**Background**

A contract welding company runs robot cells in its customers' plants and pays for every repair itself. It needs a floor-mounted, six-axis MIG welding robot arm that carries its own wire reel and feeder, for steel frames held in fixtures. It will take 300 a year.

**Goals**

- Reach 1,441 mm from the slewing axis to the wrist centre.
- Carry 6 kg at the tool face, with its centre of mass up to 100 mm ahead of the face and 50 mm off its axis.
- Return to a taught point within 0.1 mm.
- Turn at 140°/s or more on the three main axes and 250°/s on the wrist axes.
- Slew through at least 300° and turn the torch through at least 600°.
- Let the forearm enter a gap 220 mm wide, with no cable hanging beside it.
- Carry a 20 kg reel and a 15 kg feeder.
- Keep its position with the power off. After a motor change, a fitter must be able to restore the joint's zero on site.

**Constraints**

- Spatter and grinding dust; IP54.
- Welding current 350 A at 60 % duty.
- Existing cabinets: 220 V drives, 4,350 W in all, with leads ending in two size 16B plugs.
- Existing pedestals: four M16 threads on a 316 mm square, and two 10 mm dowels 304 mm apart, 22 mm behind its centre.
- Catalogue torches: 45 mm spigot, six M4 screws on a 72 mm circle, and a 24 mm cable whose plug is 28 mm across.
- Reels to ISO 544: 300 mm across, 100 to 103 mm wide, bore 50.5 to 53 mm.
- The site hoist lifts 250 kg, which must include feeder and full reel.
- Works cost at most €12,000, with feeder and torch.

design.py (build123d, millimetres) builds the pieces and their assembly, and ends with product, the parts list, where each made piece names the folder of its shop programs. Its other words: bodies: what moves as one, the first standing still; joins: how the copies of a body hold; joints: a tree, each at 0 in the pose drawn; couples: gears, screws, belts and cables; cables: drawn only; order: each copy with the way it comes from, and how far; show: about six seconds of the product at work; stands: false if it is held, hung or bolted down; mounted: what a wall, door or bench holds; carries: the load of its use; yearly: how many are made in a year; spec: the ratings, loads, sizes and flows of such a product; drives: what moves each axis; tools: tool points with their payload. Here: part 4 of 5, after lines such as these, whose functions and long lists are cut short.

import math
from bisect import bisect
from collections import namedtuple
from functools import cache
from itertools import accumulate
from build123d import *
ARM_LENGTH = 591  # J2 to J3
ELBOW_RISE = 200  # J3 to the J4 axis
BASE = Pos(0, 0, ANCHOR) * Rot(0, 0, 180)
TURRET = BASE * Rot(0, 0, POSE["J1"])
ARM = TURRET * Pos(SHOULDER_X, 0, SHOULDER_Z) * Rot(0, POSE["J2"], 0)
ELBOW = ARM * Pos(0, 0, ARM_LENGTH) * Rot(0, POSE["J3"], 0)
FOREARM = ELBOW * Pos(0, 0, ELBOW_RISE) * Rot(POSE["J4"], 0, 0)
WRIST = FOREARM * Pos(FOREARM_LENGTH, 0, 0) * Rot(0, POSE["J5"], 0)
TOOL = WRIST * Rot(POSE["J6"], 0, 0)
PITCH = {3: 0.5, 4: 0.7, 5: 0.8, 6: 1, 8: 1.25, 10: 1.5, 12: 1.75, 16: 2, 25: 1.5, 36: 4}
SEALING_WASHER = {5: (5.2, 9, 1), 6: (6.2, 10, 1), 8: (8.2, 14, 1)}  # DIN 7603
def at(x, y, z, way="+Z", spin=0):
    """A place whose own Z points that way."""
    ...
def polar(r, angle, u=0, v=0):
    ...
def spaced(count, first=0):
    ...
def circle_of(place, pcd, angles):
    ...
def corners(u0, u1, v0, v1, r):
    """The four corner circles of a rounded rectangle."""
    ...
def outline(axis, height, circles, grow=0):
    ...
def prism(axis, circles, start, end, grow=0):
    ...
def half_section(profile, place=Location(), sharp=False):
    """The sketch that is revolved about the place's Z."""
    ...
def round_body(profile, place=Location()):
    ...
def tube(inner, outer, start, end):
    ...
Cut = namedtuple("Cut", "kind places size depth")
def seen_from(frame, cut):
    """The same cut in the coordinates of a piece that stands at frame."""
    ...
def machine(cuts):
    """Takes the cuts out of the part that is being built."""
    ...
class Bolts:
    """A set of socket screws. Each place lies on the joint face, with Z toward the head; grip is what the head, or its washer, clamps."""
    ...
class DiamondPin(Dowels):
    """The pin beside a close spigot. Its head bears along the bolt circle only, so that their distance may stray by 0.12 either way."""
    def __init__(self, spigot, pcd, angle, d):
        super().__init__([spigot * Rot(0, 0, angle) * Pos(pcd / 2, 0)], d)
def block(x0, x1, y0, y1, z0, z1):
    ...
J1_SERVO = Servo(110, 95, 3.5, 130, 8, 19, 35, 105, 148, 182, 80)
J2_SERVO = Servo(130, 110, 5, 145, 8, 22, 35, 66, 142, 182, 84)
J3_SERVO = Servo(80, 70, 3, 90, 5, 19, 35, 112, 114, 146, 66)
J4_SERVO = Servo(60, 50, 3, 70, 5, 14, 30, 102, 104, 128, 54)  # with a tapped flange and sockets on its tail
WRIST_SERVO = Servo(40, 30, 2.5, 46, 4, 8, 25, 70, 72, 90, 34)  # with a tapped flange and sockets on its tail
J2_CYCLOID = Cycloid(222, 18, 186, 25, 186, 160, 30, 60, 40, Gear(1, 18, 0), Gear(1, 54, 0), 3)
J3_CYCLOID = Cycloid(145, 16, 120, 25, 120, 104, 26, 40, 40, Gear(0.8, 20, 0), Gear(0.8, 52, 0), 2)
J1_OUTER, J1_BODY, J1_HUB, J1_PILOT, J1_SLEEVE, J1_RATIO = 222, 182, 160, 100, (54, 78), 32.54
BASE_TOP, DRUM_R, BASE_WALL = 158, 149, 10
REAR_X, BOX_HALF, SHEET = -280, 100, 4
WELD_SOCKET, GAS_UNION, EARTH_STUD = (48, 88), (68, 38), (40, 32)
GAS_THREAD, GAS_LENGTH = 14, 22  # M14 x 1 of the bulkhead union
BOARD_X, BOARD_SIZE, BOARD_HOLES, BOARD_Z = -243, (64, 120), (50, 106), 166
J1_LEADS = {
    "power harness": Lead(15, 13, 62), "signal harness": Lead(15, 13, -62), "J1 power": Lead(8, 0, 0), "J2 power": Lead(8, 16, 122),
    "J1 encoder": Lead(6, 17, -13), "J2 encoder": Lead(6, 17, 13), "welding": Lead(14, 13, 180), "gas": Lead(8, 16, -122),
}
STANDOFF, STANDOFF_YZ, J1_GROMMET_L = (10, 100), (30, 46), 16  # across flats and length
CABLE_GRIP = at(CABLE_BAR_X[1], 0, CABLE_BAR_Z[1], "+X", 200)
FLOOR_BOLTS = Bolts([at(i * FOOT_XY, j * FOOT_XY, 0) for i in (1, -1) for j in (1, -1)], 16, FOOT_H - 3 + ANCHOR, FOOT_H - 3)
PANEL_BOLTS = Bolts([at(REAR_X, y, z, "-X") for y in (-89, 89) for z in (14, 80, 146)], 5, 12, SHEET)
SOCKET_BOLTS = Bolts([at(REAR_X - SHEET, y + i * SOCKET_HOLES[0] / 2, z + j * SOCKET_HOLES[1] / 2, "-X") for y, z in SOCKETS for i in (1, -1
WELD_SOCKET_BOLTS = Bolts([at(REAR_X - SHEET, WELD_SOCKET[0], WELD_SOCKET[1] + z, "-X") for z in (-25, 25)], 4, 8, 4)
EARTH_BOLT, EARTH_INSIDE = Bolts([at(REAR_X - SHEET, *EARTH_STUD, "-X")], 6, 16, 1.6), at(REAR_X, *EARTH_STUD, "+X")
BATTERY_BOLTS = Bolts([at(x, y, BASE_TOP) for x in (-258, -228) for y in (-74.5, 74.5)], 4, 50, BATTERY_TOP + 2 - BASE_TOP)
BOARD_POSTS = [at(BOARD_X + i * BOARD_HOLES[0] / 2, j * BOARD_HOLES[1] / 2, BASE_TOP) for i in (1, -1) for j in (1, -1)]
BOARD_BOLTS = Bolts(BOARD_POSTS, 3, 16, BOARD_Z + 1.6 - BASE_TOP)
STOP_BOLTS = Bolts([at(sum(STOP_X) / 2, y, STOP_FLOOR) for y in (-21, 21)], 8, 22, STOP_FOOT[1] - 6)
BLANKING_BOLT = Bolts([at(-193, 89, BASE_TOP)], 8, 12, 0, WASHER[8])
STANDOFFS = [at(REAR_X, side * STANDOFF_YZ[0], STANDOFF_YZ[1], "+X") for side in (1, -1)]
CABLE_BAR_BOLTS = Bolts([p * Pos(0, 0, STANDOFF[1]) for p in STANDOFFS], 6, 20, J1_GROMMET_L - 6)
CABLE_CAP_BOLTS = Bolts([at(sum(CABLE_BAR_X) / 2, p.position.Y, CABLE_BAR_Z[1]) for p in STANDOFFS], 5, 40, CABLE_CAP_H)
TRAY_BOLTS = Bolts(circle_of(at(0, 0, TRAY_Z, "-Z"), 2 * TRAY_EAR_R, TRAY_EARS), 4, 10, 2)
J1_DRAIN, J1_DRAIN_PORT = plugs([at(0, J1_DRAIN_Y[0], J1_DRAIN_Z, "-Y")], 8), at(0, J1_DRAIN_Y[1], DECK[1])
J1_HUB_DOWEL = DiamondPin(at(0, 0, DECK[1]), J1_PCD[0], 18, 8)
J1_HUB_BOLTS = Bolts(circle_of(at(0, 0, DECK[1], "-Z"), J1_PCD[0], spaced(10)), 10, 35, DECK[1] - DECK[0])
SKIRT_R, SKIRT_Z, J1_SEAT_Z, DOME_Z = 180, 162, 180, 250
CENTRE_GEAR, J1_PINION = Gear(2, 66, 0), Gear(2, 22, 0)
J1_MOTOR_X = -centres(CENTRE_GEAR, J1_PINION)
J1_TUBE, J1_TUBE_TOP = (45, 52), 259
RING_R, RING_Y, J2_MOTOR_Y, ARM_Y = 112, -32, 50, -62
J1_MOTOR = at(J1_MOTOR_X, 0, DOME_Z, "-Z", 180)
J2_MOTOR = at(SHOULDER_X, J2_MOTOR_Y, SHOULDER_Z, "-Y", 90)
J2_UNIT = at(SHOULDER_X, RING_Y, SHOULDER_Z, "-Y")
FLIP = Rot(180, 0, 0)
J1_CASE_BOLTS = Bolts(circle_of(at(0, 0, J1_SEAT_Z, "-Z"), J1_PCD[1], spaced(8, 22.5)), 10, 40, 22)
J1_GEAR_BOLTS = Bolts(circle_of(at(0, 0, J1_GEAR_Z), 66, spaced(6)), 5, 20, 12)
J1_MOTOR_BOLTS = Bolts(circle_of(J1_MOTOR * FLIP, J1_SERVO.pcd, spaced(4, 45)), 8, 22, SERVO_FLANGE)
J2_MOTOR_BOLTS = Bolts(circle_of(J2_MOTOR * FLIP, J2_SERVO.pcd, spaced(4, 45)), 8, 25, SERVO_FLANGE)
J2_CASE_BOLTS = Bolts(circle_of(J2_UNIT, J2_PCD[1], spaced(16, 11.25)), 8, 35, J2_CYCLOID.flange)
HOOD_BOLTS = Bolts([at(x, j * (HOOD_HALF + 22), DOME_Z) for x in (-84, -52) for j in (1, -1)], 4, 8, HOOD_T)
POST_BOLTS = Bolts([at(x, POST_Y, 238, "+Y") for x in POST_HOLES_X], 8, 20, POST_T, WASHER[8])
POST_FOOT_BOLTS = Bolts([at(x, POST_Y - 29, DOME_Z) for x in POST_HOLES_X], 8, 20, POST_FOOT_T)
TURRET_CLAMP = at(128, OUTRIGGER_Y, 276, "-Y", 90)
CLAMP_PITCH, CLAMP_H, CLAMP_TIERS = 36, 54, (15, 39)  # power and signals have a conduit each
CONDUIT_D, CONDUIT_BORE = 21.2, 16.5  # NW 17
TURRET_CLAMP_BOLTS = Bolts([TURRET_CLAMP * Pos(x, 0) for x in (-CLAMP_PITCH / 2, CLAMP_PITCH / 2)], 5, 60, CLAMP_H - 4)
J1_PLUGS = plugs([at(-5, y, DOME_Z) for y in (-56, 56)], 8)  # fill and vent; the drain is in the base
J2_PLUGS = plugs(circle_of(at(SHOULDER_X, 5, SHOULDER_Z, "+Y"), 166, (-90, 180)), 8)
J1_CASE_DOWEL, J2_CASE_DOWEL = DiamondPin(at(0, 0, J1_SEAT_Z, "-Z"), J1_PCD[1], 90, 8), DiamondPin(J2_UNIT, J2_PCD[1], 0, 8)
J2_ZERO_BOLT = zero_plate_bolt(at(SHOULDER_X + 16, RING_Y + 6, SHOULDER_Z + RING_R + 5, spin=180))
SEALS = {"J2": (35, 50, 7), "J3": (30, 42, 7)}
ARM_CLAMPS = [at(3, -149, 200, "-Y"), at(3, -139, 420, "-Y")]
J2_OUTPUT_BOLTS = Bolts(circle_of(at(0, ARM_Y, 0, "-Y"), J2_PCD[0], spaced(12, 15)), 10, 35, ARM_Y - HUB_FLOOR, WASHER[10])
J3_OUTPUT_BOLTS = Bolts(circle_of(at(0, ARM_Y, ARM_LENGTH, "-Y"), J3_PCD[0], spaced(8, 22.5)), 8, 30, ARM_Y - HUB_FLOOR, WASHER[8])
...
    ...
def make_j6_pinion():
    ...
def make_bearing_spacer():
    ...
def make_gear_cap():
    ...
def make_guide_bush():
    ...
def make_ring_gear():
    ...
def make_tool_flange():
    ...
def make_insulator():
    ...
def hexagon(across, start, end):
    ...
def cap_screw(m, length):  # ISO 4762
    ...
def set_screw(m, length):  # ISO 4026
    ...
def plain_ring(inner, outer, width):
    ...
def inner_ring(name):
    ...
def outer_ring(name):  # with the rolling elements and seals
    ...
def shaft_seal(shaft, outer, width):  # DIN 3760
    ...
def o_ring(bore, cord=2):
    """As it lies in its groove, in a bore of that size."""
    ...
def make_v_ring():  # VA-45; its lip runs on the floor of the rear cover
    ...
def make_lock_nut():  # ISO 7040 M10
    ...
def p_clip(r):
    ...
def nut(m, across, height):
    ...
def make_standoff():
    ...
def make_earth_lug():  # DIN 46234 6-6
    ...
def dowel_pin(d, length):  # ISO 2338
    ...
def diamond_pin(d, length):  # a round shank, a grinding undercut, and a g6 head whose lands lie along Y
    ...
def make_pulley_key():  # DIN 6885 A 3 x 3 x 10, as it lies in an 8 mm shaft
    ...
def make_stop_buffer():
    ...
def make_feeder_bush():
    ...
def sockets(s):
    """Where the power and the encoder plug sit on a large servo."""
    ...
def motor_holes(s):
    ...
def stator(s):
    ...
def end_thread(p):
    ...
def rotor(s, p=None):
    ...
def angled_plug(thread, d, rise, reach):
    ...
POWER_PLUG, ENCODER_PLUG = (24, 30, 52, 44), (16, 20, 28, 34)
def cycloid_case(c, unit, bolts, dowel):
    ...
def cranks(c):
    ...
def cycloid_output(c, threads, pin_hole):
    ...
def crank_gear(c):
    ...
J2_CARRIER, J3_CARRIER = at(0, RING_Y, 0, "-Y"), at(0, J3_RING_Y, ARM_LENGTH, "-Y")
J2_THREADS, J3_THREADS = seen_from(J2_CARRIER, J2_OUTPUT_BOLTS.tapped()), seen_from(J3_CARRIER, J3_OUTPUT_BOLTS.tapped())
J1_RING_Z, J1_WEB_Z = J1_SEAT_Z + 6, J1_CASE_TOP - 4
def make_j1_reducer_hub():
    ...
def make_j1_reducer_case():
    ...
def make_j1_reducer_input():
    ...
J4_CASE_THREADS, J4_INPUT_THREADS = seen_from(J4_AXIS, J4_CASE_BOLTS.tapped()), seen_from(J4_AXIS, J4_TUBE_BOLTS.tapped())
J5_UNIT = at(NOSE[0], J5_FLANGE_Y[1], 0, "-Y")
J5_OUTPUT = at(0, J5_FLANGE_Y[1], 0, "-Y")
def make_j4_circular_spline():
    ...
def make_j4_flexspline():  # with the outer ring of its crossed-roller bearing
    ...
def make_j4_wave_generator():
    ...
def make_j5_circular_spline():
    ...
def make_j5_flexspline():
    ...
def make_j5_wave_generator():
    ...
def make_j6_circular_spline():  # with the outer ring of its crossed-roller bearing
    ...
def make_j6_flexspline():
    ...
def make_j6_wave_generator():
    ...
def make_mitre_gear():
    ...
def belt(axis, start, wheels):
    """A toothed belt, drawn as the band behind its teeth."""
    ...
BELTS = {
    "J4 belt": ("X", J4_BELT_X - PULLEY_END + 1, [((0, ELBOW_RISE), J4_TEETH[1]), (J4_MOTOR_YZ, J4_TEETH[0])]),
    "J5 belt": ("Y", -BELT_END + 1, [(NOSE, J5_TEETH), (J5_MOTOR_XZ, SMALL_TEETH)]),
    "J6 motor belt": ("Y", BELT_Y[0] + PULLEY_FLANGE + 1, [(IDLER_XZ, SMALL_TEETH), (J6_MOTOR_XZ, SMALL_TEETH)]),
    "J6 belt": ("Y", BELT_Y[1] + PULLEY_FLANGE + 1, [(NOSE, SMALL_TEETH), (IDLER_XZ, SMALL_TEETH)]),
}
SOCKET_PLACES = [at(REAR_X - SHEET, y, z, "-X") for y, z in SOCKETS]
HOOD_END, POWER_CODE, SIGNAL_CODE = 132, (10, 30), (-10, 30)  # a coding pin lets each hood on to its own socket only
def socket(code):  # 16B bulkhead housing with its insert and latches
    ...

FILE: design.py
def plug_hood(code):
    with BuildPart() as part:
        loft([outline("Z", z, corners(-w, w, -h, h, 5)) for z, w, h in ((28, 21.5, 46), (92, 21, 44), (104, 18, 28))], ruled=True)
        add(prism("Z", corners(-17, 17, -39, 39, 2), 28, 36), mode=Mode.SUBTRACT)
        add(prism("Z", [(*code, 2.7)], 36, 45), mode=Mode.SUBTRACT)
        add(block(-10, 10, -46.45, 46.45, 31, 35) - block(-11, 11, -40, 40, 30, 36))  # lugs for the latches
        add(hexagon(30, 104, 110))
        revolve(half_section([(0, 110), (12.5, 110), (12.5, 116), (14.5, 116), (14.5, HOOD_END, 3), (0, HOOD_END)]), Axis.Z)  # M25 gland
    return part.part


WELD_PLACE = at(REAR_X - SHEET, *WELD_SOCKET, "-X")


def make_welding_socket():  # 35-50 bayonet panel socket
    with BuildPart() as part:
        extrude(outline("Z", 0, [(0, -25, 8), (1, 0, 20), (0, 25, 8), (-1, 0, 20)]), 4)
        revolve(half_section([(0, -22), (13.5, -22), (13.5, 0), (17, 0), (17, 26, 2), (6.5, 26), (6.5, 2), (0, 2)]), Axis.Z)
        machine([seen_from(WELD_PLACE, WELD_SOCKET_BOLTS.clear())])
    return part.part


def fitting(thread, length, across, height, bore):
    with BuildPart() as part:
        add(hexagon(across, 0, 7))
        revolve(half_section([(0, -length), (thread / 2, -length), (thread / 2, 7), (across / 2 - 1, 7), (across / 2 - 1, height, 1.5), (0, height)]), Axis.Z)
        Cylinder(bore / 2, 200, mode=Mode.SUBTRACT)
    return part.part


def grommet(hole, length, leads):
    """A slit sealing insert, with a hole for each lead (d, u, v)."""
    profile = [(0, -length), (hole / 2 + 0.2, -length, 1), (hole / 2 + 0.2, 0), (hole / 2 + 2.5, 0), (hole / 2 + 2.5, 4, 1), (0, 4)]
    return turned(profile, [Cut("drill", [at(u, v, 4)], d, length + 4) for d, u, v in leads])


def make_j1_grommet():
    return grommet(J1_TUBE[0], J1_GROMMET_L, [(lead.d, *polar(lead.r, lead.angle)) for lead in J1_LEADS.values()])


def make_wrist_socket():  # M12 x 1 of IEC 61076-2; it goes through its plate from behind, and a nut holds it
    with BuildPart() as part:
        add(hexagon(M12_NUT[0], -5, 0))
        revolve(half_section([(0, -M12_BACK), (7, -M12_BACK, 1.5), (7, -2), (M12_PANEL / 2, -2, 0), (M12_PANEL / 2, M12_FRONT), (6, M12_FRONT), (6, M12_FRONT - M12_THREAD), (0, M12_FRONT - M12_THREAD)]), Axis.Z)
    return part.part


def make_wrist_plug():
    return turned([(0, -M12_THREAD), (6, -M12_THREAD), (6, 0), *M12_PLUG[1:]])


GLAND_SEAT, GLAND_END = 8, 30


def make_conduit_gland():  # it locks in the conduit's corrugation
    with BuildPart() as part:
        add(hexagon(30, 0, 7))
        revolve(half_section([(0, -8), (12.5, -8), (12.5, 7), (14.5, 7), (14.5, GLAND_END, 1.5), (0, GLAND_END)]), Axis.Z)
        machine([Cut("drill", [at(0, 0, GLAND_END)], CONDUIT_BORE + 1.5, GLAND_END + 8), Cut("seat", [at(0, 0, GLAND_END)], CONDUIT_D, GLAND_END - GLAND_SEAT)])
    return part.part


def make_conduit_clamp():  # its two tiers are drawn as one
    with BuildPart() as part:
        extrude(outline("Y", -12, corners(-25, 25, 0, CLAMP_H, 3)), 24, dir=(0, 1, 0))
        add([prism("Y", [(0, z, CONDUIT_D / 2)], -13, 13) for z in CLAMP_TIERS], mode=Mode.SUBTRACT)
        machine([seen_from(TURRET_CLAMP, cut) for cut in (TURRET_CLAMP_BOLTS.sunk(4), TURRET_CLAMP_BOLTS.clear())])
    return part.part


def make_spool():
    (near, far), r, bore = SPOOL_Y, SPOOL_D / 2, SPOOL_BORE / 2
    with BuildPart() as part:
        revolve(half_section([(bore, near), (bore + 4, near), (bore + 4, far - 16), (66, far - 16), (70, far - 6), (96, far - 6), (96, near), (r, near), (r, near + 4), (100, near + 4), (100, far - 6), (r, far - 6), (r, far), (r - 4, far), (r - 4, far - 2), (73, far - 2), (73, far), (68, far), (63, far - 12), (bore + 4, far - 12), (bore + 4, far), (bore, far)], sharp=True), Axis.Z)
        add([Rot(0, 0, a) * block(70, r - 2, -1.2, 1.2, far - 3, far - 0.3) for a in spaced(12)])  # ribs
        add(prism("Z", [(-DRIVE_PIN_R, 0, 8.5)], near, far - 14))
        machine([Cut("drill", [at(-DRIVE_PIN_R, 0, far)], 11, far - near)])  # drive pin hole
    return part.part


def make_wire_coil():
    return turned(tube(200, 282, SPOOL_Y[0] + 4, SPOOL_Y[1] - 6))


TORCH_CABLE_D, POWER_PIN, PIN_GRIP = 24, (18, 26), 20
TORCH_SOCKET = J4_AXIS * Pos(0, 0, FEEDER_X[1] + 20)
FEEDER_PLUG = at(-236, 66, 141, "+X")  # M12
PIN_CLAMP = Bolts([at(FEEDER_X[1] + 8, 0, ELBOW_RISE + 22)], 6, 16, POWER_PIN[0] / 2 - 0.05 + 16 - 22)  # its tip bears on the power pin


def make_wire_feeder():
    (rear, front), (x, z) = FEEDER_X, FEEDER_GEARBOX
    with BuildPart() as part:
        extrude(outline("Y", -44, corners(rear, front, FEEDER_Z, 240, 8)), 88, dir=(0, 1, 0))
        add(round_body([(0, rear - 22), (9, rear - 22), (9, rear), (22, rear), (22, front + 14), (17, front + 20), (0, front + 20)], J4_AXIS))  # wire inlet and torch socket
        add([round_body([(0, 0), (5, 0), (5, 12), (10, 14), (10, 44), (7, 47), (0, 47)], at(u, -20, 238)) for u in (-260, -205)])  # pressure knobs
        add(round_body([(0, 40), (40, 40), (40, 92), (34, 100), (14, 100), (12, 106), (0, 106)], at(x, 0, z, "+Y")))  # worm gearbox
        add(round_body([(0, 0), (24, 0), (26, 42), (34, 48), (34, 186), (35.5, 187), (35.5, 206), (31, 212), (0, 212)], Pos(x + 6, 68, z + 10) * Rot(0, 56, 0)))  # motor
        add(prism("X", corners(40, 84, FEEDER_Z + 2, 156, 8), -318, FEEDER_PLUG.position.X))  # gas valve and lead box
        add(round_body(M12_PLUG, FEEDER_PLUG))
        add(prism("X", corners(-TERMINAL_BOX[1] / 2, TERMINAL_BOX[1] / 2, *TERMINAL_BOX[2:], 5), rear - TERMINAL_BOX[0], rear))
        add([round_body([(0, 0), (4, 0), (4, 2), (2.5, 3), (0, 3)], p) for p in circle_of(at(x, 100, z, "+Y"), 56, spaced(4, 10))])  # screws of the gearbox's cover
        machine([FEEDER_BOLTS.tapped(), Cut("seat", [TORCH_SOCKET], POWER_PIN[0], POWER_PIN[1] + 1), PIN_CLAMP.tapped(14)])
    return part.part


def make_power_pin():  # the end of the torch cable; it passes through the wrist and J4
    (d, length), r = POWER_PIN, TORCH_CABLE_D / 2 + 2
    return turned([(2.5, -length), (d / 2 - 0.05, -length, 1), (d / 2 - 0.05, 0), (r, 0), (r, PIN_GRIP, 1), (2.5, PIN_GRIP)])


MOUNT_END, NUT_X = 168, (312, 329)


def make_torch_mount():  # with the shock sensor
    r = TORCH_D / 2
    profile = [(15, TORCH_X - 3), (TOOL_RECESS / 2 - 0.03, TORCH_X - 3), (TOOL_RECESS / 2 - 0.03, TORCH_X), (r, TORCH_X), (r, 132), (r - 1.5, 133), (r - 1.5, 137), (r, 138), (r, MOUNT_END + 8, 1), (30, MOUNT_END + 8), (30, 228), (18, 244), (18, NUT_X[0]), (12, NUT_X[0]), (12, 322), (NECK_D / 2, 322), (NECK_D / 2, NECK_START), (4, NECK_START), (4, 232), (15, 220)]
    flutes = Cut("pocket", [Rot(0, 0, a) * at(r, 0, 156, "+X") for a in spaced(6, 30)], corners(-9, 9, -11, 11, 3), 3)
    return turned(profile, [flutes, *(seen_from(J6_AXIS, cut) for cut in (TORCH_BOLTS.sunk(19), TORCH_BOLTS.clear(), TORCH_DOWEL.mate()))])


def make_torch_boot():
    start = MOUNT_END + 8
    outside = [(42, start), (42.5, 205), (41, 220), (35, 230), (33, 238), (34.5, 248), (33, 260), (26, 270), (23.5, 280), (25, 292), (24, 304), (21, NUT_X[0])]
    with BuildPart() as part:
        with BuildSketch(Plane.XZ):
            with BuildLine():
                Spline(*outside)
                Polyline(outside[-1], (17.5, NUT_X[0]), (17.5, 296), (20, 280), (23, 266), (30, 250), (30.5, 228), (38, 216), (38, start), outside[0])
            make_face()
        revolve(axis=Axis.Z)
    return part.part


def make_neck_nut():
    return turned([(12, NUT_X[0]), (17, NUT_X[0]), (17, 321), (16, 322), (16, NUT_X[1], 1.5), (NECK_D / 2 + 0.1, NUT_X[1]), (NECK_D / 2 + 0.1, 325), (12, 325)])


NECK_END = Pos(NECK_START + NECK_STRAIGHT, 0, -NECK_R) * Rot(0, NECK_ANGLE, 0) * at(0, 0, NECK_R, "+X")
NOZZLE = NECK_END * Pos(0, 0, 44)


def make_torch_neck():
    bend = NECK_START + NECK_STRAIGHT
    with BuildPart() as part:
        revolve(half_section([(2, NECK_START), (NECK_D / 2 - 0.02, NECK_START), (NECK_D / 2 - 0.02, 322), (11, 322), (11, 325), (NECK_D / 2, 325), (NECK_D / 2, bend), (2, bend)], J6_AXIS, sharp=True), Axis.X)
        revolve(Plane.YZ.offset(bend) * Face(Wire.make_circle(NECK_D / 2), [Wire.make_circle(2)]), Axis((bend, 0, -NECK_R), (0, 1, 0)), NECK_ANGLE)
        add(round_body([(2, 0), (NECK_D / 2, 0), (NECK_D / 2, 24), (11, 26), (11, 44), (9, 44), (9, 62), (6, 66), (6, 84), (3, 84), (3, 76), (2, 76)], NECK_END))  # insulator and gas diffuser
        add([NECK_END * Rot(0, 0, a) * prism("X", [(0, 71, 1.25)], -7, 7) for a in (0, 90)], mode=Mode.SUBTRACT)  # gas ports
    return part.part


def make_nozzle():
    return turned([(9, 0), (12, 0), (12, 40), (9.5, NOZZLE_L, 0), (8, NOZZLE_L, 0), (10, 40), (10, 18), (9, 18)])


def make_contact_tip():
    return turned([(0.7, 33), (3, 33), (3, 40), (4, 40), (4, 64), (2, NOZZLE_L + 6), (0.7, NOZZLE_L + 6)])


# ================================================================ where everything stands

J1_ROTOR = TURRET * at(J1_MOTOR_X, 0, DOME_Z, "-Z", 180 / J1_PINION.teeth)
J2_ROTOR = ARM * at(0, J2_MOTOR_Y, 0, "-Y")
J3_ROTOR = ARM * at(0, J3_MOTOR_Y, ARM_LENGTH, "-Y")
J2_CRANKS = [ARM * J2_CARRIER * p * Rot(0, 0, 180 / J2_CYCLOID.planet.teeth) for p in cranks(J2_CYCLOID)]
J3_CRANKS = [ARM * J3_CARRIER * p * Rot(0, 0, 180 / J3_CYCLOID.planet.teeth) for p in cranks(J3_CYCLOID)]
PULLEY_PLACES = {
    "J4 motor": ELBOW * at(J4_BELT_X, *J4_MOTOR_YZ, "-X"),
    "J4": ELBOW * J4_AXIS * Pos(0, 0, J4_BELT_X) * FLIP,
    "J5 motor": FOREARM * J5_MOTOR * Pos(0, 0, BELT_Y[1] + J5_WALL_Y),
    "J5": FOREARM * J5_UNIT * Pos(0, 0, BELT_Y[1] + J5_FLANGE_Y[1]),
    "J6 motor": FOREARM * J6_MOTOR * Pos(0, 0, BELT_Y[0] - J6_WALL_Y),
    "idler in": FOREARM * IDLER * Pos(0, 0, BELT_Y[0] - J6_WALL_Y),
    "idler out": FOREARM * IDLER * Pos(0, 0, BELT_Y[1] - J6_WALL_Y),
    "J6": WRIST * INPUT_AXIS * Pos(0, 0, BELT_Y[1]),
}
PULLEY_KINDS = {name: name if name in PULLEYS else "Small" for name in PULLEY_PLACES}
# A pulley has one flange; the driving one of each belt is turned over, so that the belt runs between two
TURNED_OVER = {name: PULLEY_PLACES[name] * Pos(0, 0, PULLEY_END + PULLEY_FLANGE) * FLIP for name in ("J4 motor", "J5 motor", "J6 motor", "idler out")}
SET_SCREWS = {name: place * set_screw_place(PULLEYS[PULLEY_KINDS[name]]) for name, place in PULLEY_PLACES.items()}
MITRES = [WRIST * INPUT_AXIS * Pos(0, 0, PINION_Y), WRIST * PINION_AXIS]
MITRE_PINS = [p * at(-MITRE_PIN[1] / 2, 0, MITRE_PIN_Z, "+X") for p in MITRES]
KEYS = {name: PULLEY_PLACES[name] * Pos(PULLEYS[PULLEY_KINDS[name]].bore / 2 - SHAFT_R, 0) for name in ("J4", "idler in", "idler out", "J6")}  # motors and the J5 unit bring their own
SMALL_BEARINGS = [FOREARM * IDLER * Pos(0, 0, z) for z in (IDLER_Z[0], IDLER_Z[1] - seat_l)]
INPUT_BEARINGS = [WRIST * INPUT_AXIS * Pos(0, 0, y) for y in INPUT_BEARING_Y]
PINION_BEARINGS = [WRIST * PINION_AXIS * Pos(0, 0, x) for x in PINION_BEARING_X]
POWER_PLUGS = [TURRET * J1_MOTOR * sockets(J1_SERVO)[0] * Rot(0, 0, 180), TURRET * J2_MOTOR * sockets(J2_SERVO)[0] * Rot(0, 0, -35)]
ENCODER_PLUGS = [TURRET * J1_MOTOR * sockets(J1_SERVO)[1] * Rot(0, 0, 180), TURRET * J2_MOTOR * sockets(J2_SERVO)[1]]
EARTH_POINTS = [BASE * EARTH_INSIDE, ELBOW * ELBOW_EARTH.places[0]]
JUNCTIONS = [ELBOW * p for p in WRIST_SOCKETS.values()]
ZERO_PLATES = {"J2": ("turret", TURRET, J2_ZERO_BOLT), "J4": ("forearm", FOREARM, J4_ZERO_BOLT), "J5": ("wrist", WRIST, J5_ZERO_BOLT), "J6": ("wrist", WRIST, J6_ZERO_BOLT)}
COUPLING_NUT = TURRET * SPOOL_PLATE * COUPLING * Pos(0, 0, -SPOOL_PLATE_T) * FLIP
GUARD_BAND = TURRET * SPOOL_PLATE * Pos(0, 0, SPOOL_PLATE_T + GUARD_T) * Rot(0, 0, 24 + GUARD_GAP / 2)


def end_screw(rotor_place, p, *washer):
    return Bolts([rotor_place * Pos(0, 0, p.span[1])], p.m, p.length, 0, *washer)


# Each set of socket screws: its body, its frame, its places. They are class 12.9 and go in with threadlocker; covers and motor flanges get liquid gasket; neither is drawn
SCREWS = {
    "Floor bolt": ("base", BASE, FLOOR_BOLTS),
    "Panel screw": ("base", BASE, PANEL_BOLTS),
    "Socket screw": ("base", BASE, SOCKET_BOLTS),
    "Welding socket screw": ("base", BASE, WELD_SOCKET_BOLTS),
    "Earth screw": ("base", BASE, EARTH_BOLT),
    "Battery lid screw": ("base", BASE, BATTERY_BOLTS),
    "Board screw": ("base", BASE, BOARD_BOLTS),
    "Stop screw": ("base", BASE, STOP_BOLTS),
    "Blanking screw": ("base", BASE, BLANKING_BOLT),
    "Cable bar screw": ("base", BASE, CABLE_BAR_BOLTS),
    "Cable cap screw": ("base", BASE, CABLE_CAP_BOLTS),
    "Tray screw": ("base", BASE, TRAY_BOLTS),
    "J1 drain screw": ("base", BASE, J1_DRAIN),
    "J1 hub screw": ("base", BASE, J1_HUB_BOLTS),
    "J1 case screw": ("turret", TURRET, J1_CASE_BOLTS),
    "Centre gear screw": ("J1 input", TURRET, J1_GEAR_BOLTS),
    "J1 pinion screw": ("J1 rotor", Location(), end_screw(J1_ROTOR, PINIONS["J1"])),
    "J1 motor screw": ("turret", TURRET, J1_MOTOR_BOLTS),
    "J1 grease screw": ("turret", TURRET, J1_PLUGS),

    "Hood screw": ("turret", TURRET, HOOD_BOLTS),
    "J2 case screw": ("turret", TURRET, J2_CASE_BOLTS),
    "J2 pinion screw": ("J2 rotor", Location(), end_screw(J2_ROTOR, PINIONS["J2"], SEALING_WASHER[5])),
    "J2 motor screw": ("turret", TURRET, J2_MOTOR_BOLTS),
    "J2 grease screw": ("turret", TURRET, J2_PLUGS),
    "Turret clamp screw": ("turret", TURRET, TURRET_CLAMP_BOLTS),
    "Post screw": ("turret", TURRET, POST_BOLTS),
    "Post foot screw": ("turret", TURRET, POST_FOOT_BOLTS),
    "Spool arm screw": ("turret", TURRET, SPOOL_PLATE_BOLTS),
    "Guard screw": ("turret", TURRET, GUARD_BOLTS),
    "Spindle screw": ("turret", TURRET, SPINDLE_BOLT),
    "J2 output screw": ("lower arm", ARM, J2_OUTPUT_BOLTS),
    "J3 output screw": ("lower arm", ARM, J3_OUTPUT_BOLTS),
    "Shoulder cap screw": ("lower arm", ARM, CAP_BOLTS["Shoulder"]),
    "Elbow cap screw": ("lower arm", ARM, CAP_BOLTS["Elbow"]),
    "Arm plate screw": ("lower arm", ARM, ARM_PLATE_BOLTS),
    "Arm clamp screw": ("lower arm", ARM, ARM_CLAMP_BOLTS),
    "J3 case screw": ("elbow", ELBOW, J3_CASE_BOLTS),
    "J3 pinion screw": ("J3 rotor", Location(), end_screw(J3_ROTOR, PINIONS["J3"], SEALING_WASHER[5])),
    "J3 motor screw": ("elbow", ELBOW, J3_MOTOR_BOLTS),
    "J3 grease screw": ("elbow", ELBOW, J3_PLUG),
    "J3 drain screw": ("elbow", ELBOW, J3_DRAIN),
    "J4 case screw": ("elbow", ELBOW, J4_CASE_BOLTS),
    "Drive tube screw": ("J4 input", ELBOW, J4_TUBE_BOLTS),
    "J4 motor screw": ("elbow", ELBOW, J4_MOTOR_BOLTS),
    "Bulkhead screw": ("elbow", ELBOW, BULKHEAD_BOLTS),
    "Elbow earth screw": ("elbow", ELBOW, ELBOW_EARTH),
    "Hatch screw": ("elbow", ELBOW, HATCH_BOLTS),
    "Rear cover screw": ("elbow", ELBOW, REAR_COVER_BOLTS),
    "Lead clip screw": ("elbow", ELBOW, CLIP_BOLT),
    "Bracket screw": ("elbow", ELBOW, BRACKET_BOLTS),
    "Line clip screw": ("elbow", ELBOW, LINE_CLIP_BOLTS),
    "Junction screw": ("elbow", ELBOW, JUNCTION_BOLTS),
    "Feeder screw": ("elbow", ELBOW, FEEDER_BOLTS),
    "Power pin screw": ("elbow", ELBOW, PIN_CLAMP),
    "Forearm screw": ("forearm", FOREARM, ROOT_BOLTS),
    "J5 motor screw": ("forearm", FOREARM, WRIST_MOTOR_BOLTS["J5"]),
    "J6 motor screw": ("forearm", FOREARM, WRIST_MOTOR_BOLTS["J6"]),
    "J5 plate screw": ("forearm", FOREARM, PLATE_BOLTS["J5"]),
    "J6 plate screw": ("forearm", FOREARM, PLATE_BOLTS["J6"]),
    "Idler screw": ("forearm", FOREARM, IDLER_BOLTS),
    "J5 case screw": ("forearm", FOREARM, J5_CASE_BOLTS),
    "Left cover screw": ("forearm", FOREARM, COVER_BOLTS[1]),
    "Right cover screw": ("forearm", FOREARM, COVER_BOLTS[-1]),
    "J5 output screw": ("wrist", WRIST, J5_OUTPUT_BOLTS),
    "Trunnion screw": ("wrist", WRIST, TRUNNION_BOLTS),
    "J6 housing screw": ("wrist", WRIST, J6_HOUSING_BOLTS),
    "J6 case screw": ("wrist", WRIST, J6_CASE_BOLTS),
    "Wrist grease screw": ("wrist", WRIST, WRIST_PLUGS),
    "J6 output screw": ("flange", TOOL, J6_OUTPUT_BOLTS),
    "Insulator screw": ("flange", TOOL, INSULATOR_BOLTS),
    "Torch screw": ("flange", TOOL, TORCH_BOLTS),
    **{f"{joint} zero screw": where for joint, where in ZERO_PLATES.items()},
}
# Each set of dowels: its body, its frame, its places, and the piece that it is pressed into
DOWELS = {
    "J1 hub pin": ("base", BASE, J1_HUB_DOWEL, "Base"),
    "J1 case pin": ("turret", TURRET, J1_CASE_DOWEL, "Turret"),
    "J2 case pin": ("turret", TURRET, J2_CASE_DOWEL, "Turret"),
    "J2 output pin": ("lower arm", ARM, J2_OUTPUT_DOWEL, "Lower arm"),
    "J3 output pin": ("lower arm", ARM, J3_OUTPUT_DOWEL, "Lower arm"),
    "J3 case pin": ("elbow", ELBOW, J3_CASE_DOWEL, "Elbow housing"),
    "J4 case pin": ("elbow", ELBOW, J4_CASE_DOWEL, "Elbow housing"),
    "Bulkhead pin": ("elbow", ELBOW, BULKHEAD_DOWELS, "Elbow housing"),
    "J4 output pin": ("forearm", FOREARM, J4_OUTPUT_DOWEL, "Forearm"),
    "J5 case pin": ("forearm", FOREARM, J5_CASE_DOWEL, "Forearm"),
    "J5 output pin": ("wrist", WRIST, J5_OUTPUT_DOWEL, "Wrist housing"),
    "J6 case pin": ("wrist", WRIST, J6_CASE_DOWEL, "Wrist housing"),
    "J6 output pin": ("flange", TOOL, J6_OUTPUT_DOWEL, "Tool flange"),
    "Torch pin": ("flange", TOOL, TORCH_DOWEL, "Insulator"),
}


def screws(name):
    _, frame, bolts = SCREWS[name]
    return [frame * place * cap_screw(bolts.m, bolts.length) for place in bolts.heads]


def washers(name):
    _, frame, bolts = SCREWS[name]
    return [frame * place * plain_ring(*bolts.washer) for place in bolts.seats]


def dowels(name):
    _, frame, pins, _ = DOWELS[name]
    pin = diamond_pin if isinstance(pins, DiamondPin) else dowel_pin
    return [frame * place * Pos(0, 0, -pins.length / 2) * pin(pins.d, pins.length) for place in pins.places]


def copies(piece, places):
    return [place * piece for place in places]


if __name__ == "__main__":
    small_pulley, wrist_stator, wrist_rotor, motor_plate = make_small_pulley(), stator(WRIST_SERVO), rotor(WRIST_SERVO), make_motor_plate()
    assembly = Compound(children=[
        BASE * make_base(),  # Base-1
        BASE * make_connector_plate(),  # Connector plate-1
        BASE * SOCKET_PLACES[0] * socket(POWER_CODE),  # Socket-1
        BASE * SOCKET_PLACES[1] * socket(SIGNAL_CODE),  # Signal socket-1
        BASE * SOCKET_PLACES[0] * plug_hood(POWER_CODE),  # Plug hood-1
        BASE * SOCKET_PLACES[1] * plug_hood(SIGNAL_CODE),  # Signal plug hood-1
        BASE * WELD_PLACE * make_welding_socket(),  # Welding socket-1
        BASE * at(REAR_X - SHEET, *GAS_UNION, "-X") * fitting(GAS_THREAD, GAS_LENGTH, 17, 26, 6),  # Gas union-1
        BASE * at(REAR_X, *GAS_UNION, "+X") * nut(GAS_THREAD, 17, 4),  # Gas union nut-1
        BASE * EARTH_BOLT.places[0] * plain_ring(6.4, 12, 1.6),  # Earth washer-1
        *copies(plain_ring(6.4, 11, 0.7), EARTH_POINTS),  # Earth lock washer
        *copies(make_earth_lug(), [p * Pos(0, 0, 0.7) for p in EARTH_POINTS]),  # Earth lug
        BASE * EARTH_INSIDE * Pos(0, 0, 1.7) * nut(6, 10, 5.2),  # Earth nut-1
        BASE * make_battery_box(),  # Battery box-1
        BASE * make_battery_lid(),  # Battery lid-1
        BASE * Pos(BOARD_X, 0, BOARD_Z) * make_battery_board(),  # Battery board-1
        *copies(plain_ring(3.2, 6, BOARD_Z - BASE_TOP), [BASE * p for p in BOARD_POSTS]),  # Board spacer
        BASE * make_j1_stop(),  # J1 stop-1
        *copies(make_stop_buffer(), [BASE * p for p in BUFFERS]),  # Stop buffer
        *copies(make_standoff(), [BASE * p for p in STANDOFFS]),  # Standoff
        BASE * make_cable_bar(),  # Cable bar-1
        BASE * make_cable_cap(),  # Cable cap-1
        BASE * make_loop_tray(),  # Loop tray-1
        BASE * make_bell_mouth(),  # Bell mouth-1
        BASE * make_j1_reducer_hub(),  # J1 reducer hub-1
        TURRET * make_j1_reducer_case(),  # J1 reducer case-1
        TURRET * make_j1_reducer_input(),  # J1 reducer input-1
        TURRET * make_centre_gear(),  # Centre gear-1
        TURRET * make_turret(),  # Turret-1
        TURRET * make_j1_guide_tube(),  # J1 guide tube-1
        *copies(make_j1_grommet(), [TURRET * Pos(0, 0, J1_TUBE_TOP), BASE * CABLE_GRIP * Pos(0, 0, -J1_GROMMET_L) * FLIP]),  # J1 grommet
        TURRET * Pos(0, 0, J1_RING_Z) * o_ring(J1_BODY),  # J1 O-ring-1
        TURRET * Pos(0, 0, TUBE_RING_Z) * o_ring(J1_TUBE[1]),  # Guide tube O-ring-1
        TURRET * J1_MOTOR * stator(J1_SERVO),  # J1 motor-1
        J1_ROTOR * rotor(J1_SERVO, PINIONS["J1"]),  # J1 rotor-1
        J1_ROTOR * make_j1_pinion(),  # J1 pinion-1
        TURRET * make_motor_hood(),  # Motor hood-1
        TURRET * J2_UNIT * cycloid_case(J2_CYCLOID, J2_UNIT, J2_CASE_BOLTS, J2_CASE_DOWEL),  # J2 reducer case-1
        ARM * J2_CARRIER * cycloid_output(J2_CYCLOID, J2_THREADS, seen_from(J2_CARRIER, J2_OUTPUT_DOWEL.mate())),  # J2 reducer output-1
        *copies(crank_gear(J2_CYCLOID), J2_CRANKS),  # J2 crank gear
        TURRET * J2_UNIT * Pos(0, 0, -7) * o_ring(J2_CYCLOID.spigot),  # J2 O-ring-1
        TURRET * J2_MOTOR * Pos(0, 0, J2_SERVO.spigot_h + 5) * shaft_seal(*SEALS["J2"]),  # J2 shaft seal-1
        TURRET * J2_MOTOR * stator(J2_SERVO),  # J2 motor-1
        J2_ROTOR * rotor(J2_SERVO, PINIONS["J2"]),  # J2 rotor-1
        J2_ROTOR * make_j2_pinion(),  # J2 pinion-1
        *copies(angled_plug(*POWER_PLUG), POWER_PLUGS),  # Power plug
        *copies(angled_plug(*ENCODER_PLUG), ENCODER_PLUGS),  # Encoder plug
        *copies(make_conduit_clamp(), [TURRET * TURRET_CLAMP, *(ARM * p for p in ARM_CLAMPS)]),  # Conduit clamp
        TURRET * make_spool_post(),  # Spool post-1
        TURRET * make_post_foot(),  # Post foot-1
        TURRET * SPOOL_PLATE * make_spool_arm(),  # Spool arm-1
        TURRET * SPOOL_PLATE * COUPLING * fitting(12, 12, 24, 40, 6),  # Conduit coupling-1
        COUPLING_NUT * nut(12, 18, 6),  # Coupling nut-1
        TURRET * SPOOL * make_guard_disc(),  # Guard disc-1
        GUARD_BAND * make_guard_band(),  # Guard band-1
        TURRET * SPOOL * make_spool_spindle(),  # Spool spindle-1
        TURRET * SPOOL * make_spool_hub(),  # Spool hub-1
        TURRET * SPOOL * DRIVE_PIN * dowel_pin(8, 20),  # Drive pin-1
        TURRET * SPOOL * Pos(0, 0, HUB_STEP) * plain_ring(*DRAG_WASHER),  # Drag washer-1
        TURRET * SPOOL * Pos(0, 0, SNAP_RING_Y) * plain_ring(*SNAP_RING),  # Snap ring-1
        TURRET * SPOOL * Pos(0, 0, DRAG_Y[0]) * make_drag_spring(),  # Drag spring-1
        TURRET * SPOOL * Pos(0, 0, DRAG_Y[1]) * plain_ring(*SPINDLE_WASHER),  # Spindle washer-1
        TURRET * SPOOL * Pos(0, 0, DRAG_Y[1] + SPINDLE_WASHER[2]) * make_lock_nut(),  # Spindle nut-1
        TURRET * SPOOL * make_spool(),  # Spool-1
        TURRET * SPOOL * make_wire_coil(),  # Welding wire-1
        TURRET * SPOOL * make_spool_cap(),  # Spool cap-1
        ARM * make_lower_arm(),  # Lower arm-1
        ARM * make_shoulder_cap(),  # Shoulder cap-1
        ARM * make_elbow_cap(),  # Elbow cap-1
        ARM * make_arm_plate(),  # Arm plate-1
        ELBOW * make_elbow_housing(),  # Elbow housing-1
        ELBOW * J3_UNIT * cycloid_case(J3_CYCLOID, J3_UNIT, J3_CASE_BOLTS, J3_CASE_DOWEL),  # J3 reducer case-1
        ARM * J3_CARRIER * cycloid_output(J3_CYCLOID, J3_THREADS, seen_from(J3_CARRIER, J3_OUTPUT_DOWEL.mate())),  # J3 reducer output-1
        *copies(crank_gear(J3_CYCLOID), J3_CRANKS),  # J3 crank gear
        ELBOW * J3_UNIT * Pos(0, 0, -7) * o_ring(J3_CYCLOID.spigot),  # J3 O-ring-1
        ELBOW * J3_MOTOR * Pos(0, 0, J3_SERVO.spigot_h + 5) * shaft_seal(*SEALS["J3"]),  # J3 shaft seal-1
        ELBOW * J3_MOTOR * stator(J3_SERVO),  # J3 motor-1
        J3_ROTOR * rotor(J3_SERVO, PINIONS["J3"]),  # J3 rotor-1
        J3_ROTOR * make_j3_pinion(),  # J3 pinion-1
        *copies(make_conduit_gland(), [ELBOW * p for p in CONDUIT_PORTS]),  # Conduit gland
        ELBOW * LEAD_PORT * grommet(26, 10, [(d, x, -z) for d, x, z in PORT_LEADS.values()]),  # Lead grommet-1
        ELBOW * make_hatch(),  # Hatch-1
        ELBOW * J4_AXIS * make_shaft_guard(),  # Shaft guard-1
        ELBOW * J4_AXIS * make_j4_circular_spline(),  # J4 circular spline-1
        FOREARM * J6_AXIS * make_j4_flexspline(),  # J4 flexspline-1
        ELBOW * J4_AXIS * make_j4_wave_generator(),  # J4 wave generator-1
        ELBOW * J4_AXIS * make_drive_tube(),  # Drive tube-1
        ELBOW * make_bulkhead(),  # Bulkhead-1
        ELBOW * J4_AXIS * Pos(0, 0, J4_BEARING_X) * outer_ring("6811"),  # J4 bearing outer ring-1
        ELBOW * J4_AXIS * Pos(0, 0, J4_BEARING_X) * inner_ring("6811"),  # J4 bearing inner ring-1
        ELBOW * J4_MOTOR * stator(J4_SERVO),  # J4 motor-1
        ELBOW * J4_MOTOR * rotor(J4_SERVO),  # J4 rotor-1
        TURNED_OVER["J4 motor"] * make_j4_motor_pulley(),  # J4 motor pulley-1
        PULLEY_PLACES["J4"] * make_j4_pulley(),  # J4 pulley-1
        *copies(set_screw(4, 6), [SET_SCREWS["J4 motor"], SET_SCREWS["J4"]]),  # J4 set screw
        ELBOW * belt(*BELTS["J4 belt"]),  # J4 belt-1
        ELBOW * make_rear_cover(),  # Rear cover-1
        FOREARM * J6_AXIS * make_v_ring(),  # V-ring-1
        ELBOW * LEAD_CLIP * p_clip(CLIP_R),  # Lead clip-1
        ELBOW * make_feeder_bracket(),  # Feeder bracket-1
        ELBOW * LINE_CLIPS["welding"] * p_clip(J1_LEADS["welding"].d / 2),  # Welding lead clip-1
        ELBOW * LINE_CLIPS["gas"] * p_clip(J1_LEADS["gas"].d / 2),  # Gas hose clip-1
        ELBOW * make_junction_plate(),  # Junction plate-1
        *copies(make_wrist_socket(), JUNCTIONS[:2]),  # Wrist power socket
        *copies(make_wrist_socket(), JUNCTIONS[2:]),  # Wrist encoder socket
        *copies(nut(M12_PANEL, *M12_NUT), [p * Pos(0, 0, JUNCTION_T) for p in JUNCTIONS]),  # Wrist socket nut
        *copies(make_wrist_plug(), [p * Pos(0, 0, M12_FRONT) for p in JUNCTIONS[:2]]),  # Wrist power plug
        *copies(make_wrist_plug(), [p * Pos(0, 0, M12_FRONT) for p in JUNCTIONS[2:]]),  # Wrist encoder plug
        ELBOW * make_wire_feeder(),  # Wire feeder-1
        ELBOW * make_feeder_insulator(),  # Feeder insulator-1
        *copies(make_feeder_bush(), [ELBOW * p for p in FEEDER_BOLTS.seats]),  # Feeder bush
        ELBOW * TORCH_SOCKET * make_power_pin(),  # Power pin-1
        FOREARM * make_forearm(),  # Forearm-1
        *copies(set_screw(8, 10), [FOREARM * p for p in FIXTURE_PLUGS.places]),  # Forearm plug
        FOREARM * J6_AXIS * make_j4_guide_tube(),  # J4 guide tube-1
        FOREARM * make_left_cover(),  # Left cover-1
        FOREARM * make_right_cover(),  # Right cover-1
        *copies(grommet(WRIST_PORT_D, 8, [(5, x, 0) for x in WRIST_LEADS]), [FOREARM * p for p in WRIST_PORTS]),  # Forearm grommet
        *copies(motor_plate, [FOREARM * J5_MOTOR, FOREARM * J6_MOTOR]),  # Motor plate
        *copies(wrist_stator, [FOREARM * J5_MOTOR, FOREARM * J6_MOTOR]),  # Wrist motor
        *copies(wrist_rotor, [FOREARM * J5_MOTOR, FOREARM * J6_MOTOR]),  # Wrist rotor
        *copies(small_pulley, [TURNED_OVER.get(name, PULLEY_PLACES[name]) for name in ("J5 motor", "J6 motor", "idler out", "idler in", "J6")]),  # Small pulley
        PULLEY_PLACES["J5"] * make_j5_pulley(),  # J5 pulley-1
        *copies(make_pulley_key(), KEYS.values()),  # Pulley key
        *copies(set_screw(4, 5), [SET_SCREWS[name] for name in ("J5 motor", "J5", "J6 motor", "idler in", "idler out", "J6")]),  # Pulley set screw
        FOREARM * belt(*BELTS["J5 belt"]),  # J5 belt-1
        FOREARM * belt(*BELTS["J6 motor belt"]),  # J6 motor belt-1
        FOREARM * belt(*BELTS["J6 belt"]),  # J6 belt-1
        FOREARM * IDLER * make_idler_seat(),  # Idler seat-1
        FOREARM * IDLER * make_idler_shaft(),  # Idler shaft-1
        *copies(outer_ring("688"), SMALL_BEARINGS),  # Small outer ring
        *copies(inner_ring("688"), SMALL_BEARINGS),  # Small inner ring

        FOREARM * J5_UNIT * make_j5_circular_spline(),  # J5 circular spline-1
        WRIST * J5_OUTPUT * make_j5_flexspline(),  # J5 flexspline-1
        FOREARM * J5_UNIT * make_j5_wave_generator(),  # J5 wave generator-1
        WRIST * J5_AXIS * Pos(0, 0, J5_BEARING_Y) * outer_ring("6810"),  # J5 bearing outer ring-1
        WRIST * J5_AXIS * Pos(0, 0, J5_BEARING_Y) * inner_ring("6810"),  # J5 bearing inner ring-1
        WRIST * make_wrist_housing(),  # Wrist housing-1
        WRIST * J5_AXIS * make_trunnion(),  # Trunnion-1
        WRIST * J5_AXIS * make_gear_cap(),  # Gear cap-1
        *copies(outer_ring("608"), INPUT_BEARINGS),  # Input outer ring
        *copies(inner_ring("608"), INPUT_BEARINGS),  # Input inner ring
        WRIST * INPUT_AXIS * make_j6_input_shaft(),  # J6 input shaft-1
        *copies(make_mitre_gear(), MITRES),  # Mitre gear
        *copies(dowel_pin(*MITRE_PIN), MITRE_PINS),  # Mitre pin
        WRIST * PINION_AXIS * make_j6_pinion(),  # J6 pinion-1
        *copies(outer_ring("608"), PINION_BEARINGS),  # Pinion outer ring
        *copies(inner_ring("608"), PINION_BEARINGS),  # Pinion inner ring
        WRIST * PINION_AXIS * make_bearing_spacer(),  # Bearing spacer-1
        WRIST * J6_AXIS * make_guide_bush(),  # Guide bush-1
        WRIST * make_j6_housing(),  # J6 housing-1
        WRIST * J6_AXIS * make_j6_circular_spline(),  # J6 circular spline-1
        TOOL * J6_AXIS * make_j6_flexspline(),  # J6 flexspline-1
        WRIST * J6_AXIS * make_j6_wave_generator(),  # J6 wave generator-1
        WRIST * J6_AXIS * Pos(0, 0, J6_RING_X) * o_ring(J6_BODY),  # J6 O-ring-1
        TOOL * J6_AXIS * Pos(0, 0, seal_end) * FLIP * shaft_seal(*J6_SEAL),  # J6 shaft seal-1
        WRIST * J6_AXIS * make_ring_gear(),  # Ring gear-1
        TOOL * J6_AXIS * make_tool_flange(),  # Tool flange-1
        TOOL * TOOL_PIN * Pos(0, 0, -6) * dowel_pin(4, 10),  # Tool pin-1
        TOOL * J6_AXIS * make_insulator(),  # Insulator-1
        TOOL * J6_AXIS * make_torch_mount(),  # Torch mount-1
        TOOL * J6_AXIS * make_torch_boot(),  # Torch boot-1
        TOOL * J6_AXIS * make_neck_nut(),  # Neck nut-1
        TOOL * make_torch_neck(),  # Torch neck-1
        TOOL * NOZZLE * make_nozzle(),  # Nozzle-1
        TOOL * NOZZLE * make_contact_tip(),  # Contact tip-1
        *copies(make_zero_plate(), [frame * bolt.places[0] for _, frame, bolt in ZERO_PLATES.values()]),  # Zero plate
        *screws("Floor bolt"),  # Floor bolt
        *screws("Panel screw"),  # Panel screw
        *screws("Socket screw"),  # Socket screw
        *screws("Welding socket screw"),  # Welding socket screw
        *screws("Earth screw"),  # Earth screw
        *screws("Battery lid screw"),  # Battery lid screw
        *screws("Board screw"),  # Board screw
        *screws("Stop screw"),  # Stop screw
        *screws("Blanking screw"),  # Blanking screw
        *screws("Cable bar screw"),  # Cable bar screw
        *screws("Cable cap screw"),  # Cable cap screw
        *screws("Tray screw"),  # Tray screw
        *screws("J1 drain screw"),  # J1 drain screw
        *screws("J1 hub screw"),  # J1 hub screw
        *screws("J1 case screw"),  # J1 case screw
        *screws("Centre gear screw"),  # Centre gear screw
        *screws("J1 pinion screw"),  # J1 pinion screw
        *screws("J1 motor screw"),  # J1 motor screw
        *screws("J1 grease screw"),  # J1 grease screw
        *screws("Hood screw"),  # Hood screw
        *screws("J2 case screw"),  # J2 case screw
        *screws("J2 pinion screw"),  # J2 pinion screw
        *screws("J2 motor screw"),  # J2 motor screw
        *screws("J2 grease screw"),  # J2 grease screw
        *screws("Turret clamp screw"),  # Turret clamp screw
        *screws("Post screw"),  # Post screw
        *screws("Post foot screw"),  # Post foot screw
        *screws("Spool arm screw"),  # Spool arm screw
        *screws("Guard screw"),  # Guard screw
        *screws("Spindle screw"),  # Spindle screw
        *screws("J2 output screw"),  # J2 output screw
        *screws("J3 output screw"),  # J3 output screw
        *screws("Shoulder cap screw"),  # Shoulder cap screw
        *screws("Elbow cap screw"),  # Elbow cap screw
        *screws("Arm plate screw"),  # Arm plate screw
        *screws("Arm clamp screw"),  # Arm clamp screw
        *screws("J3 case screw"),  # J3 case screw
        *screws("J3 pinion screw"),  # J3 pinion screw
        *screws("J3 motor screw"),  # J3 motor screw
        *screws("J3 grease screw"),  # J3 grease screw
        *screws("J3 drain screw"),  # J3 drain screw
        *screws("J4 case screw"),  # J4 case screw
        *screws("Drive tube screw"),  # Drive tube screw
        *screws("J4 motor screw"),  # J4 motor screw
        *screws("Bulkhead screw"),  # Bulkhead screw
        *screws("Elbow earth screw"),  # Elbow earth screw
        *screws("Hatch screw"),  # Hatch screw
        *screws("Rear cover screw"),  # Rear cover screw
        *screws("Lead clip screw"),  # Lead clip screw
        *screws("Bracket screw"),  # Bracket screw
        *screws("Line clip screw"),  # Line clip screw
        *screws("Junction screw"),  # Junction screw
        *screws("Feeder screw"),  # Feeder screw
        *screws("Power pin screw"),  # Power pin screw
        *screws("Forearm screw"),  # Forearm screw
        *screws("J5 motor screw"),  # J5 motor screw
        *screws("J6 motor screw"),  # J6 motor screw
        *screws("J5 plate screw"),  # J5 plate screw
        *screws("J6 plate screw"),  # J6 plate screw
        *screws("Idler screw"),  # Idler screw
        *screws("J5 case screw"),  # J5 case screw
        *screws("Left cover screw"),  # Left cover screw
        *screws("Right cover screw"),  # Right cover screw
        *screws("J5 output screw"),  # J5 output screw
        *screws("Trunnion screw"),  # Trunnion screw
        *screws("J6 housing screw"),  # J6 housing screw
        *screws("J6 case screw"),  # J6 case screw
        *screws("Wrist grease screw"),  # Wrist grease screw
        *screws("J6 output screw"),  # J6 output screw
        *screws("Insulator screw"),  # Insulator screw
        *screws("Torch screw"),  # Torch screw
        *screws("J2 zero screw"),  # J2 zero screw
        *screws("J4 zero screw"),  # J4 zero screw
        *screws("J5 zero screw"),  # J5 zero screw
        *screws("J6 zero screw"),  # J6 zero screw
        *washers("Post screw"),  # Post washer
        *washers("Spool arm screw"),  # Spool arm washer
        *washers("Guard screw"),  # Guard washer
        *washers("J2 pinion screw"),  # J2 pinion washer
        *washers("J3 pinion screw"),  # J3 pinion washer
        *washers("J2 output screw"),  # J2 output washer
        *washers("J3 output screw"),  # J3 output washer
        *washers("J4 case screw"),  # J4 case washer
        *washers("Blanking screw"),  # Blanking washer
        *washers("Feeder screw"),  # Feeder washer
        *washers("J1 drain screw"),  # J1 drain washer
        *washers("J1 grease screw"),  # J1 grease washer
        *washers("J2 grease screw"),  # J2 grease washer
        *washers("J3 grease screw"),  # J3 grease washer
        *washers("J3 drain screw"),  # J3 drain washer
        *washers("Wrist grease screw"),  # Wrist grease washer
        *dowels("J1 hub pin"),  # J1 hub pin
        *dowels("J1 case pin"),  # J1 case pin
        *dowels("J2 case pin"),  # J2 case pin
        *dowels("J2 output pin"),  # J2 output pin
        *dowels("J3 output pin"),  # J3 output pin
        *dowels("J3 case pin"),  # J3 case pin
        *dowels("J4 case pin"),  # J4 case pin
        *dowels("Bulkhead pin"),  # Bulkhead pin
        *dowels("J4 output pin"),  # J4 output pin
        *dowels("J5 case pin"),  # J5 case pin
        *dowels("J5 output pin"),  # J5 output pin
        *dowels("J6 case pin"),  # J6 case pin
        *dowels("J6 output pin"),  # J6 output pin
        *dowels("Torch pin"),  # Torch pin
    ])


# ================================================================ the product


def point(frame, x=0, y=0, z=0):
    return [round(v, 3) for v in (frame * Pos(x, y, z)).position]


def way(frame, x=0, y=0, z=1):
    return [round(v, 6) for v in ((frame * Pos(x, y, z)).position - frame.position).normalized()]


def each(name, count=0):
    return [f"{name}-{k + 1}" for k in range(count or len(SCREWS[name][2].places))]


def washer_of(name):
    return name.replace("screw", "washer")


def one(*names):
    return [name if name[-1].isdigit() and name[-2] == "-" else name + "-1" for name in names]


def wrist_connectors(half):
    return each(f"Wrist power {half}", 2) + each(f"Wrist encoder {half}", 2)


def made(name, material, finish, **more):
    return name, {"folder": name.lower().replace(" ", "_"), "material": material, "finish": finish, **more}


def threads(*cuts):
    return [{"male": False, "d": c.size, "pitch": PITCH[c.size], "from": point(p), "to": point(p, 0, 0, -c.depth)} for c in cuts for p in c.places]


def thread(male, d, pitch, place, start, end):
    return {"male": male, "d": d, "pitch": pitch, "from": point(place, 0, 0, start), "to": point(place, 0, 0, end)}


def bought(title, finish, material, grams, tapped=None, **more):
    return {"bought": title, "finish": finish, "material": material, "grams": grams, **({"threads": tapped} if tapped else {}), **more}


def servo(motor, turning, s, title, grams, p=None):
    tapped = [thread(True, d, 1, place, 0, 10) for place, d in zip(sockets(s), (POWER_PLUG[0], ENCODER_PLUG[0]))] if s.frame > 100 else threads(motor_holes(s)) if s.frame < 80 else None
    title = f"AC servo motor {s.frame} frame, 220 V {title}, with oil seal, 24 V brake and 17-bit multi-turn encoder" + f", keyed shaft {s.shaft} x {s.shaft_l}" + " (the short shaft for robot reducers)" * (s.frame > 100) + ", tapped flange" * (s.frame < 80)
    return {motor: bought(title, "black paint", "aluminium", grams[0], tapped), turning: bought(title, "steel", "steel", grams[1], threads(end_thread(p)) if p else None)}


def bearing(name, title, grams=None):
    if grams:
        return {f"{name} outer ring": bought(title, "steel", "bearing steel", grams[0]), f"{name} inner ring": bought(title, "steel", "bearing steel", grams[1])}
    return {f"{name} outer ring": {"bought": title}, f"{name} inner ring": {"bought": title}}


def locating_pin(pins):
    if isinstance(pins, DiamondPin):
        return {"bought": f"diamond locating pin {pins.d} x {pins.length}, hardened and ground, with press-fit shank", "finish": "steel", "material": "steel"}
    return {"bought": f"ISO2338 {pins.d}x{pins.length}"}


ORANGE, BLACK, WHITE = "#f04c14 paint", "black paint", "#e4e2da paint"
IRON, CAST_AL, AL, S235, C45, GEAR_STEEL, POM = "ductile iron", "aluminium A356", "aluminium 6061-T6", "mild steel S235", "steel C45", "case-hardening steel 16MnCr5", "acetal (POM)"  # the A356 links are ordered in temper T6
J1_REDUCER = "hollow cycloidal reducer, 222 flange, 32.54:1, 490 N m, with its main bearings and seals"
J2_REDUCER = "cycloidal reducer, 222 flange, 121:1, 784 N m, with its main bearings and seals"
J3_REDUCER = "cycloidal reducer, 145 flange, 105:1, 245 N m, with its main bearings and seals"
J4_REDUCER = "hollow strain wave reducer, size 40, 170 flange, 46 bore, 50:1, 137 N m, with crossed-roller bearing and seals"
J5_REDUCER = "strain wave reducer, 80 flange, 50:1, 26 N m, with crossed-roller bearing and seals"
J6_REDUCER = "large-bore strain wave reducer of the Harmonic Drive FBS-25-30-2UH type, 93 flange, 41 bore, 53 long, 30:1, 15 N m, with crossed-roller bearing and output seal"
UNION = "push-in bulkhead union M14 x 1 for 8 mm gas hose, with its nut"
M12_CODES = {"power": "M-coded, 5 pins and earth, 630 V 8 A", "encoder": "A-coded, 8 pins, screened"}
BRIGHT_SCREWS = ("Floor bolt", "Panel screw", "Socket screw", "Blanking screw", "J2 motor screw", "Post screw", "Arm plate screw", "Bracket screw", "Left cover screw", "Right cover screw", "J6 housing screw")  # zinc flake
NECK, REEL = "robot MIG swan neck 350 A, air-cooled, with nut, nozzle and 1.2 mm contact tip", "D300 reel with 15 kg of 1.2 mm ER70S-6 wire"

PIECES = {
    **dict([
        made("Base", IRON, ORANGE), made("Turret", IRON, ORANGE), made("Lower arm", CAST_AL, ORANGE),
        made("Elbow housing", CAST_AL, ORANGE), made("Forearm", CAST_AL, ORANGE), made("Left cover", CAST_AL, ORANGE), made("Right cover", CAST_AL, ORANGE),
        made("Connector plate", S235, "zinc steel"), made("Battery box", AL, ORANGE), made("Battery lid", S235, ORANGE), made("Battery board", "FR4", "green"), made("J1 stop", "alloy steel 42CrMo4", "blackened steel"),
        made("Centre gear", GEAR_STEEL, "steel"), made("J1 pinion", GEAR_STEEL, "steel"), made("J2 pinion", GEAR_STEEL, "steel"), made("J3 pinion", GEAR_STEEL, "steel"),
        made("J1 guide tube", AL, "aluminium"), made("Motor hood", "steel DC01", ORANGE),
        made("Spool post", S235, WHITE), made("Spool arm", S235, WHITE), made("Guard disc", "acrylic", "clear"), made("Guard band", "acrylic", "clear"),
        made("Spool spindle", "stainless steel 303", "steel"), made("Spool hub", POM, "black plastic", threads=[thread(False, CAP_THREAD, PITCH[CAP_THREAD], Location(), HUB_Y[1], HUB_THREAD_Y)]),
        made("Spool cap", POM, "#d8dce0 plastic", threads=[thread(True, CAP_THREAD, PITCH[CAP_THREAD], Location(), cap_relief, cap_end)]), made("Drag spring", "spring steel", "steel"),
        made("Shoulder cap", S235, BLACK), made("Elbow cap", S235, BLACK), made("Arm plate", S235, BLACK),
        made("Drive tube", AL, "aluminium"), made("Bulkhead", AL, ORANGE), made("Rear cover", AL, "aluminium"), made("J4 guide tube", AL, "aluminium"), made("Feeder bracket", "structural steel S500MC", BLACK),
        made("J4 motor pulley", AL, "aluminium"), made("J4 pulley", AL, "aluminium"), made("Small pulley", AL, "aluminium"), made("J5 pulley", AL, "aluminium"),
        made("Motor plate", S235, "zinc steel"), made("Idler seat", AL, "aluminium"), made("Idler shaft", C45, "blackened steel"),
        made("Wrist housing", AL, BLACK), made("J6 housing", AL, BLACK), made("Trunnion", C45, "blackened steel"), made("Gear cap", AL, "aluminium"), made("J6 input shaft", C45, "blackened steel"),
        made("J6 pinion", "alloy steel 42CrMo4", "steel"), made("Bearing spacer", AL, "aluminium"), made("Guide bush", "alloy steel 42CrMo4", "blackened steel"), made("Ring gear", "alloy steel 42CrMo4", "steel"),
        made("Tool flange", "alloy steel 42CrMo4", "steel"), made("Insulator", "phenolic laminate", "#3a302c plastic"), made("Post foot", S235, WHITE),
        made("Cable bar", AL, "aluminium"), made("Hatch", S235, ORANGE), made("Shaft guard", AL, "aluminium"), made("Feeder insulator", "phenolic laminate", "#3a302c plastic"),
        made("Cable cap", AL, "aluminium"), made("Loop tray", "galvanised steel DX51D", "zinc steel"), made("Bell mouth", POM, "black plastic"), made("Junction plate", "steel DC01", BLACK), made("Zero plate", "steel DC01", "zinc steel"),
    ]),
    **servo("J1 motor", "J1 rotor", J1_SERVO, "1.5 kW 5 N m 3000 rpm 6 A", (5200, 1400), PINIONS["J1"]),
    **servo("J2 motor", "J2 rotor", J2_SERVO, "1.5 kW 7.2 N m 2000 rpm (3500 at most) 7.5 A", (6200, 2000), PINIONS["J2"]),
    **servo("J3 motor", "J3 rotor", J3_SERVO, "750 W 2.4 N m 3000 rpm 4 A", (2400, 700), PINIONS["J3"]),
    **servo("J4 motor", "J4 rotor", J4_SERVO, "400 W 1.27 N m 3000 rpm (6000 at most) 2.8 A", (1350, 400)),
    **servo("Wrist motor", "Wrist rotor", WRIST_SERVO, "100 W 0.32 N m 3000 rpm (6000 at most) 1.1 A", (520, 130)),
    "J1 reducer hub": bought(J1_REDUCER, "steel", "steel", 7600, threads(J1_HUB_BOLTS.tapped())),
    "J1 reducer case": bought(J1_REDUCER, "steel", "steel", 5400),
    "J1 reducer input": bought(J1_REDUCER, "steel", "steel", 1600, threads(J1_GEAR_BOLTS.tapped())),
    "J2 reducer case": bought(J2_REDUCER, ORANGE, "steel", 4700),
    "J2 reducer output": bought(J2_REDUCER, "steel", "steel", 7400, threads(J2_THREADS)),
    "J2 crank gear": bought(J2_REDUCER, "steel", "steel", 190),
    "J3 reducer case": bought(J3_REDUCER, ORANGE, "steel", 1700),
    "J3 reducer output": bought(J3_REDUCER, "steel", "steel", 2300, threads(J3_THREADS)),
    "J3 crank gear": bought(J3_REDUCER, "steel", "steel", 120),
    "J4 circular spline": bought(J4_REDUCER, "steel", "steel", 1900, threads(J4_CASE_THREADS)),
    "J4 flexspline": bought(J4_REDUCER, "steel", "steel", 1900),
    "J4 wave generator": bought(J4_REDUCER, "steel", "steel", 900, threads(J4_INPUT_THREADS)),
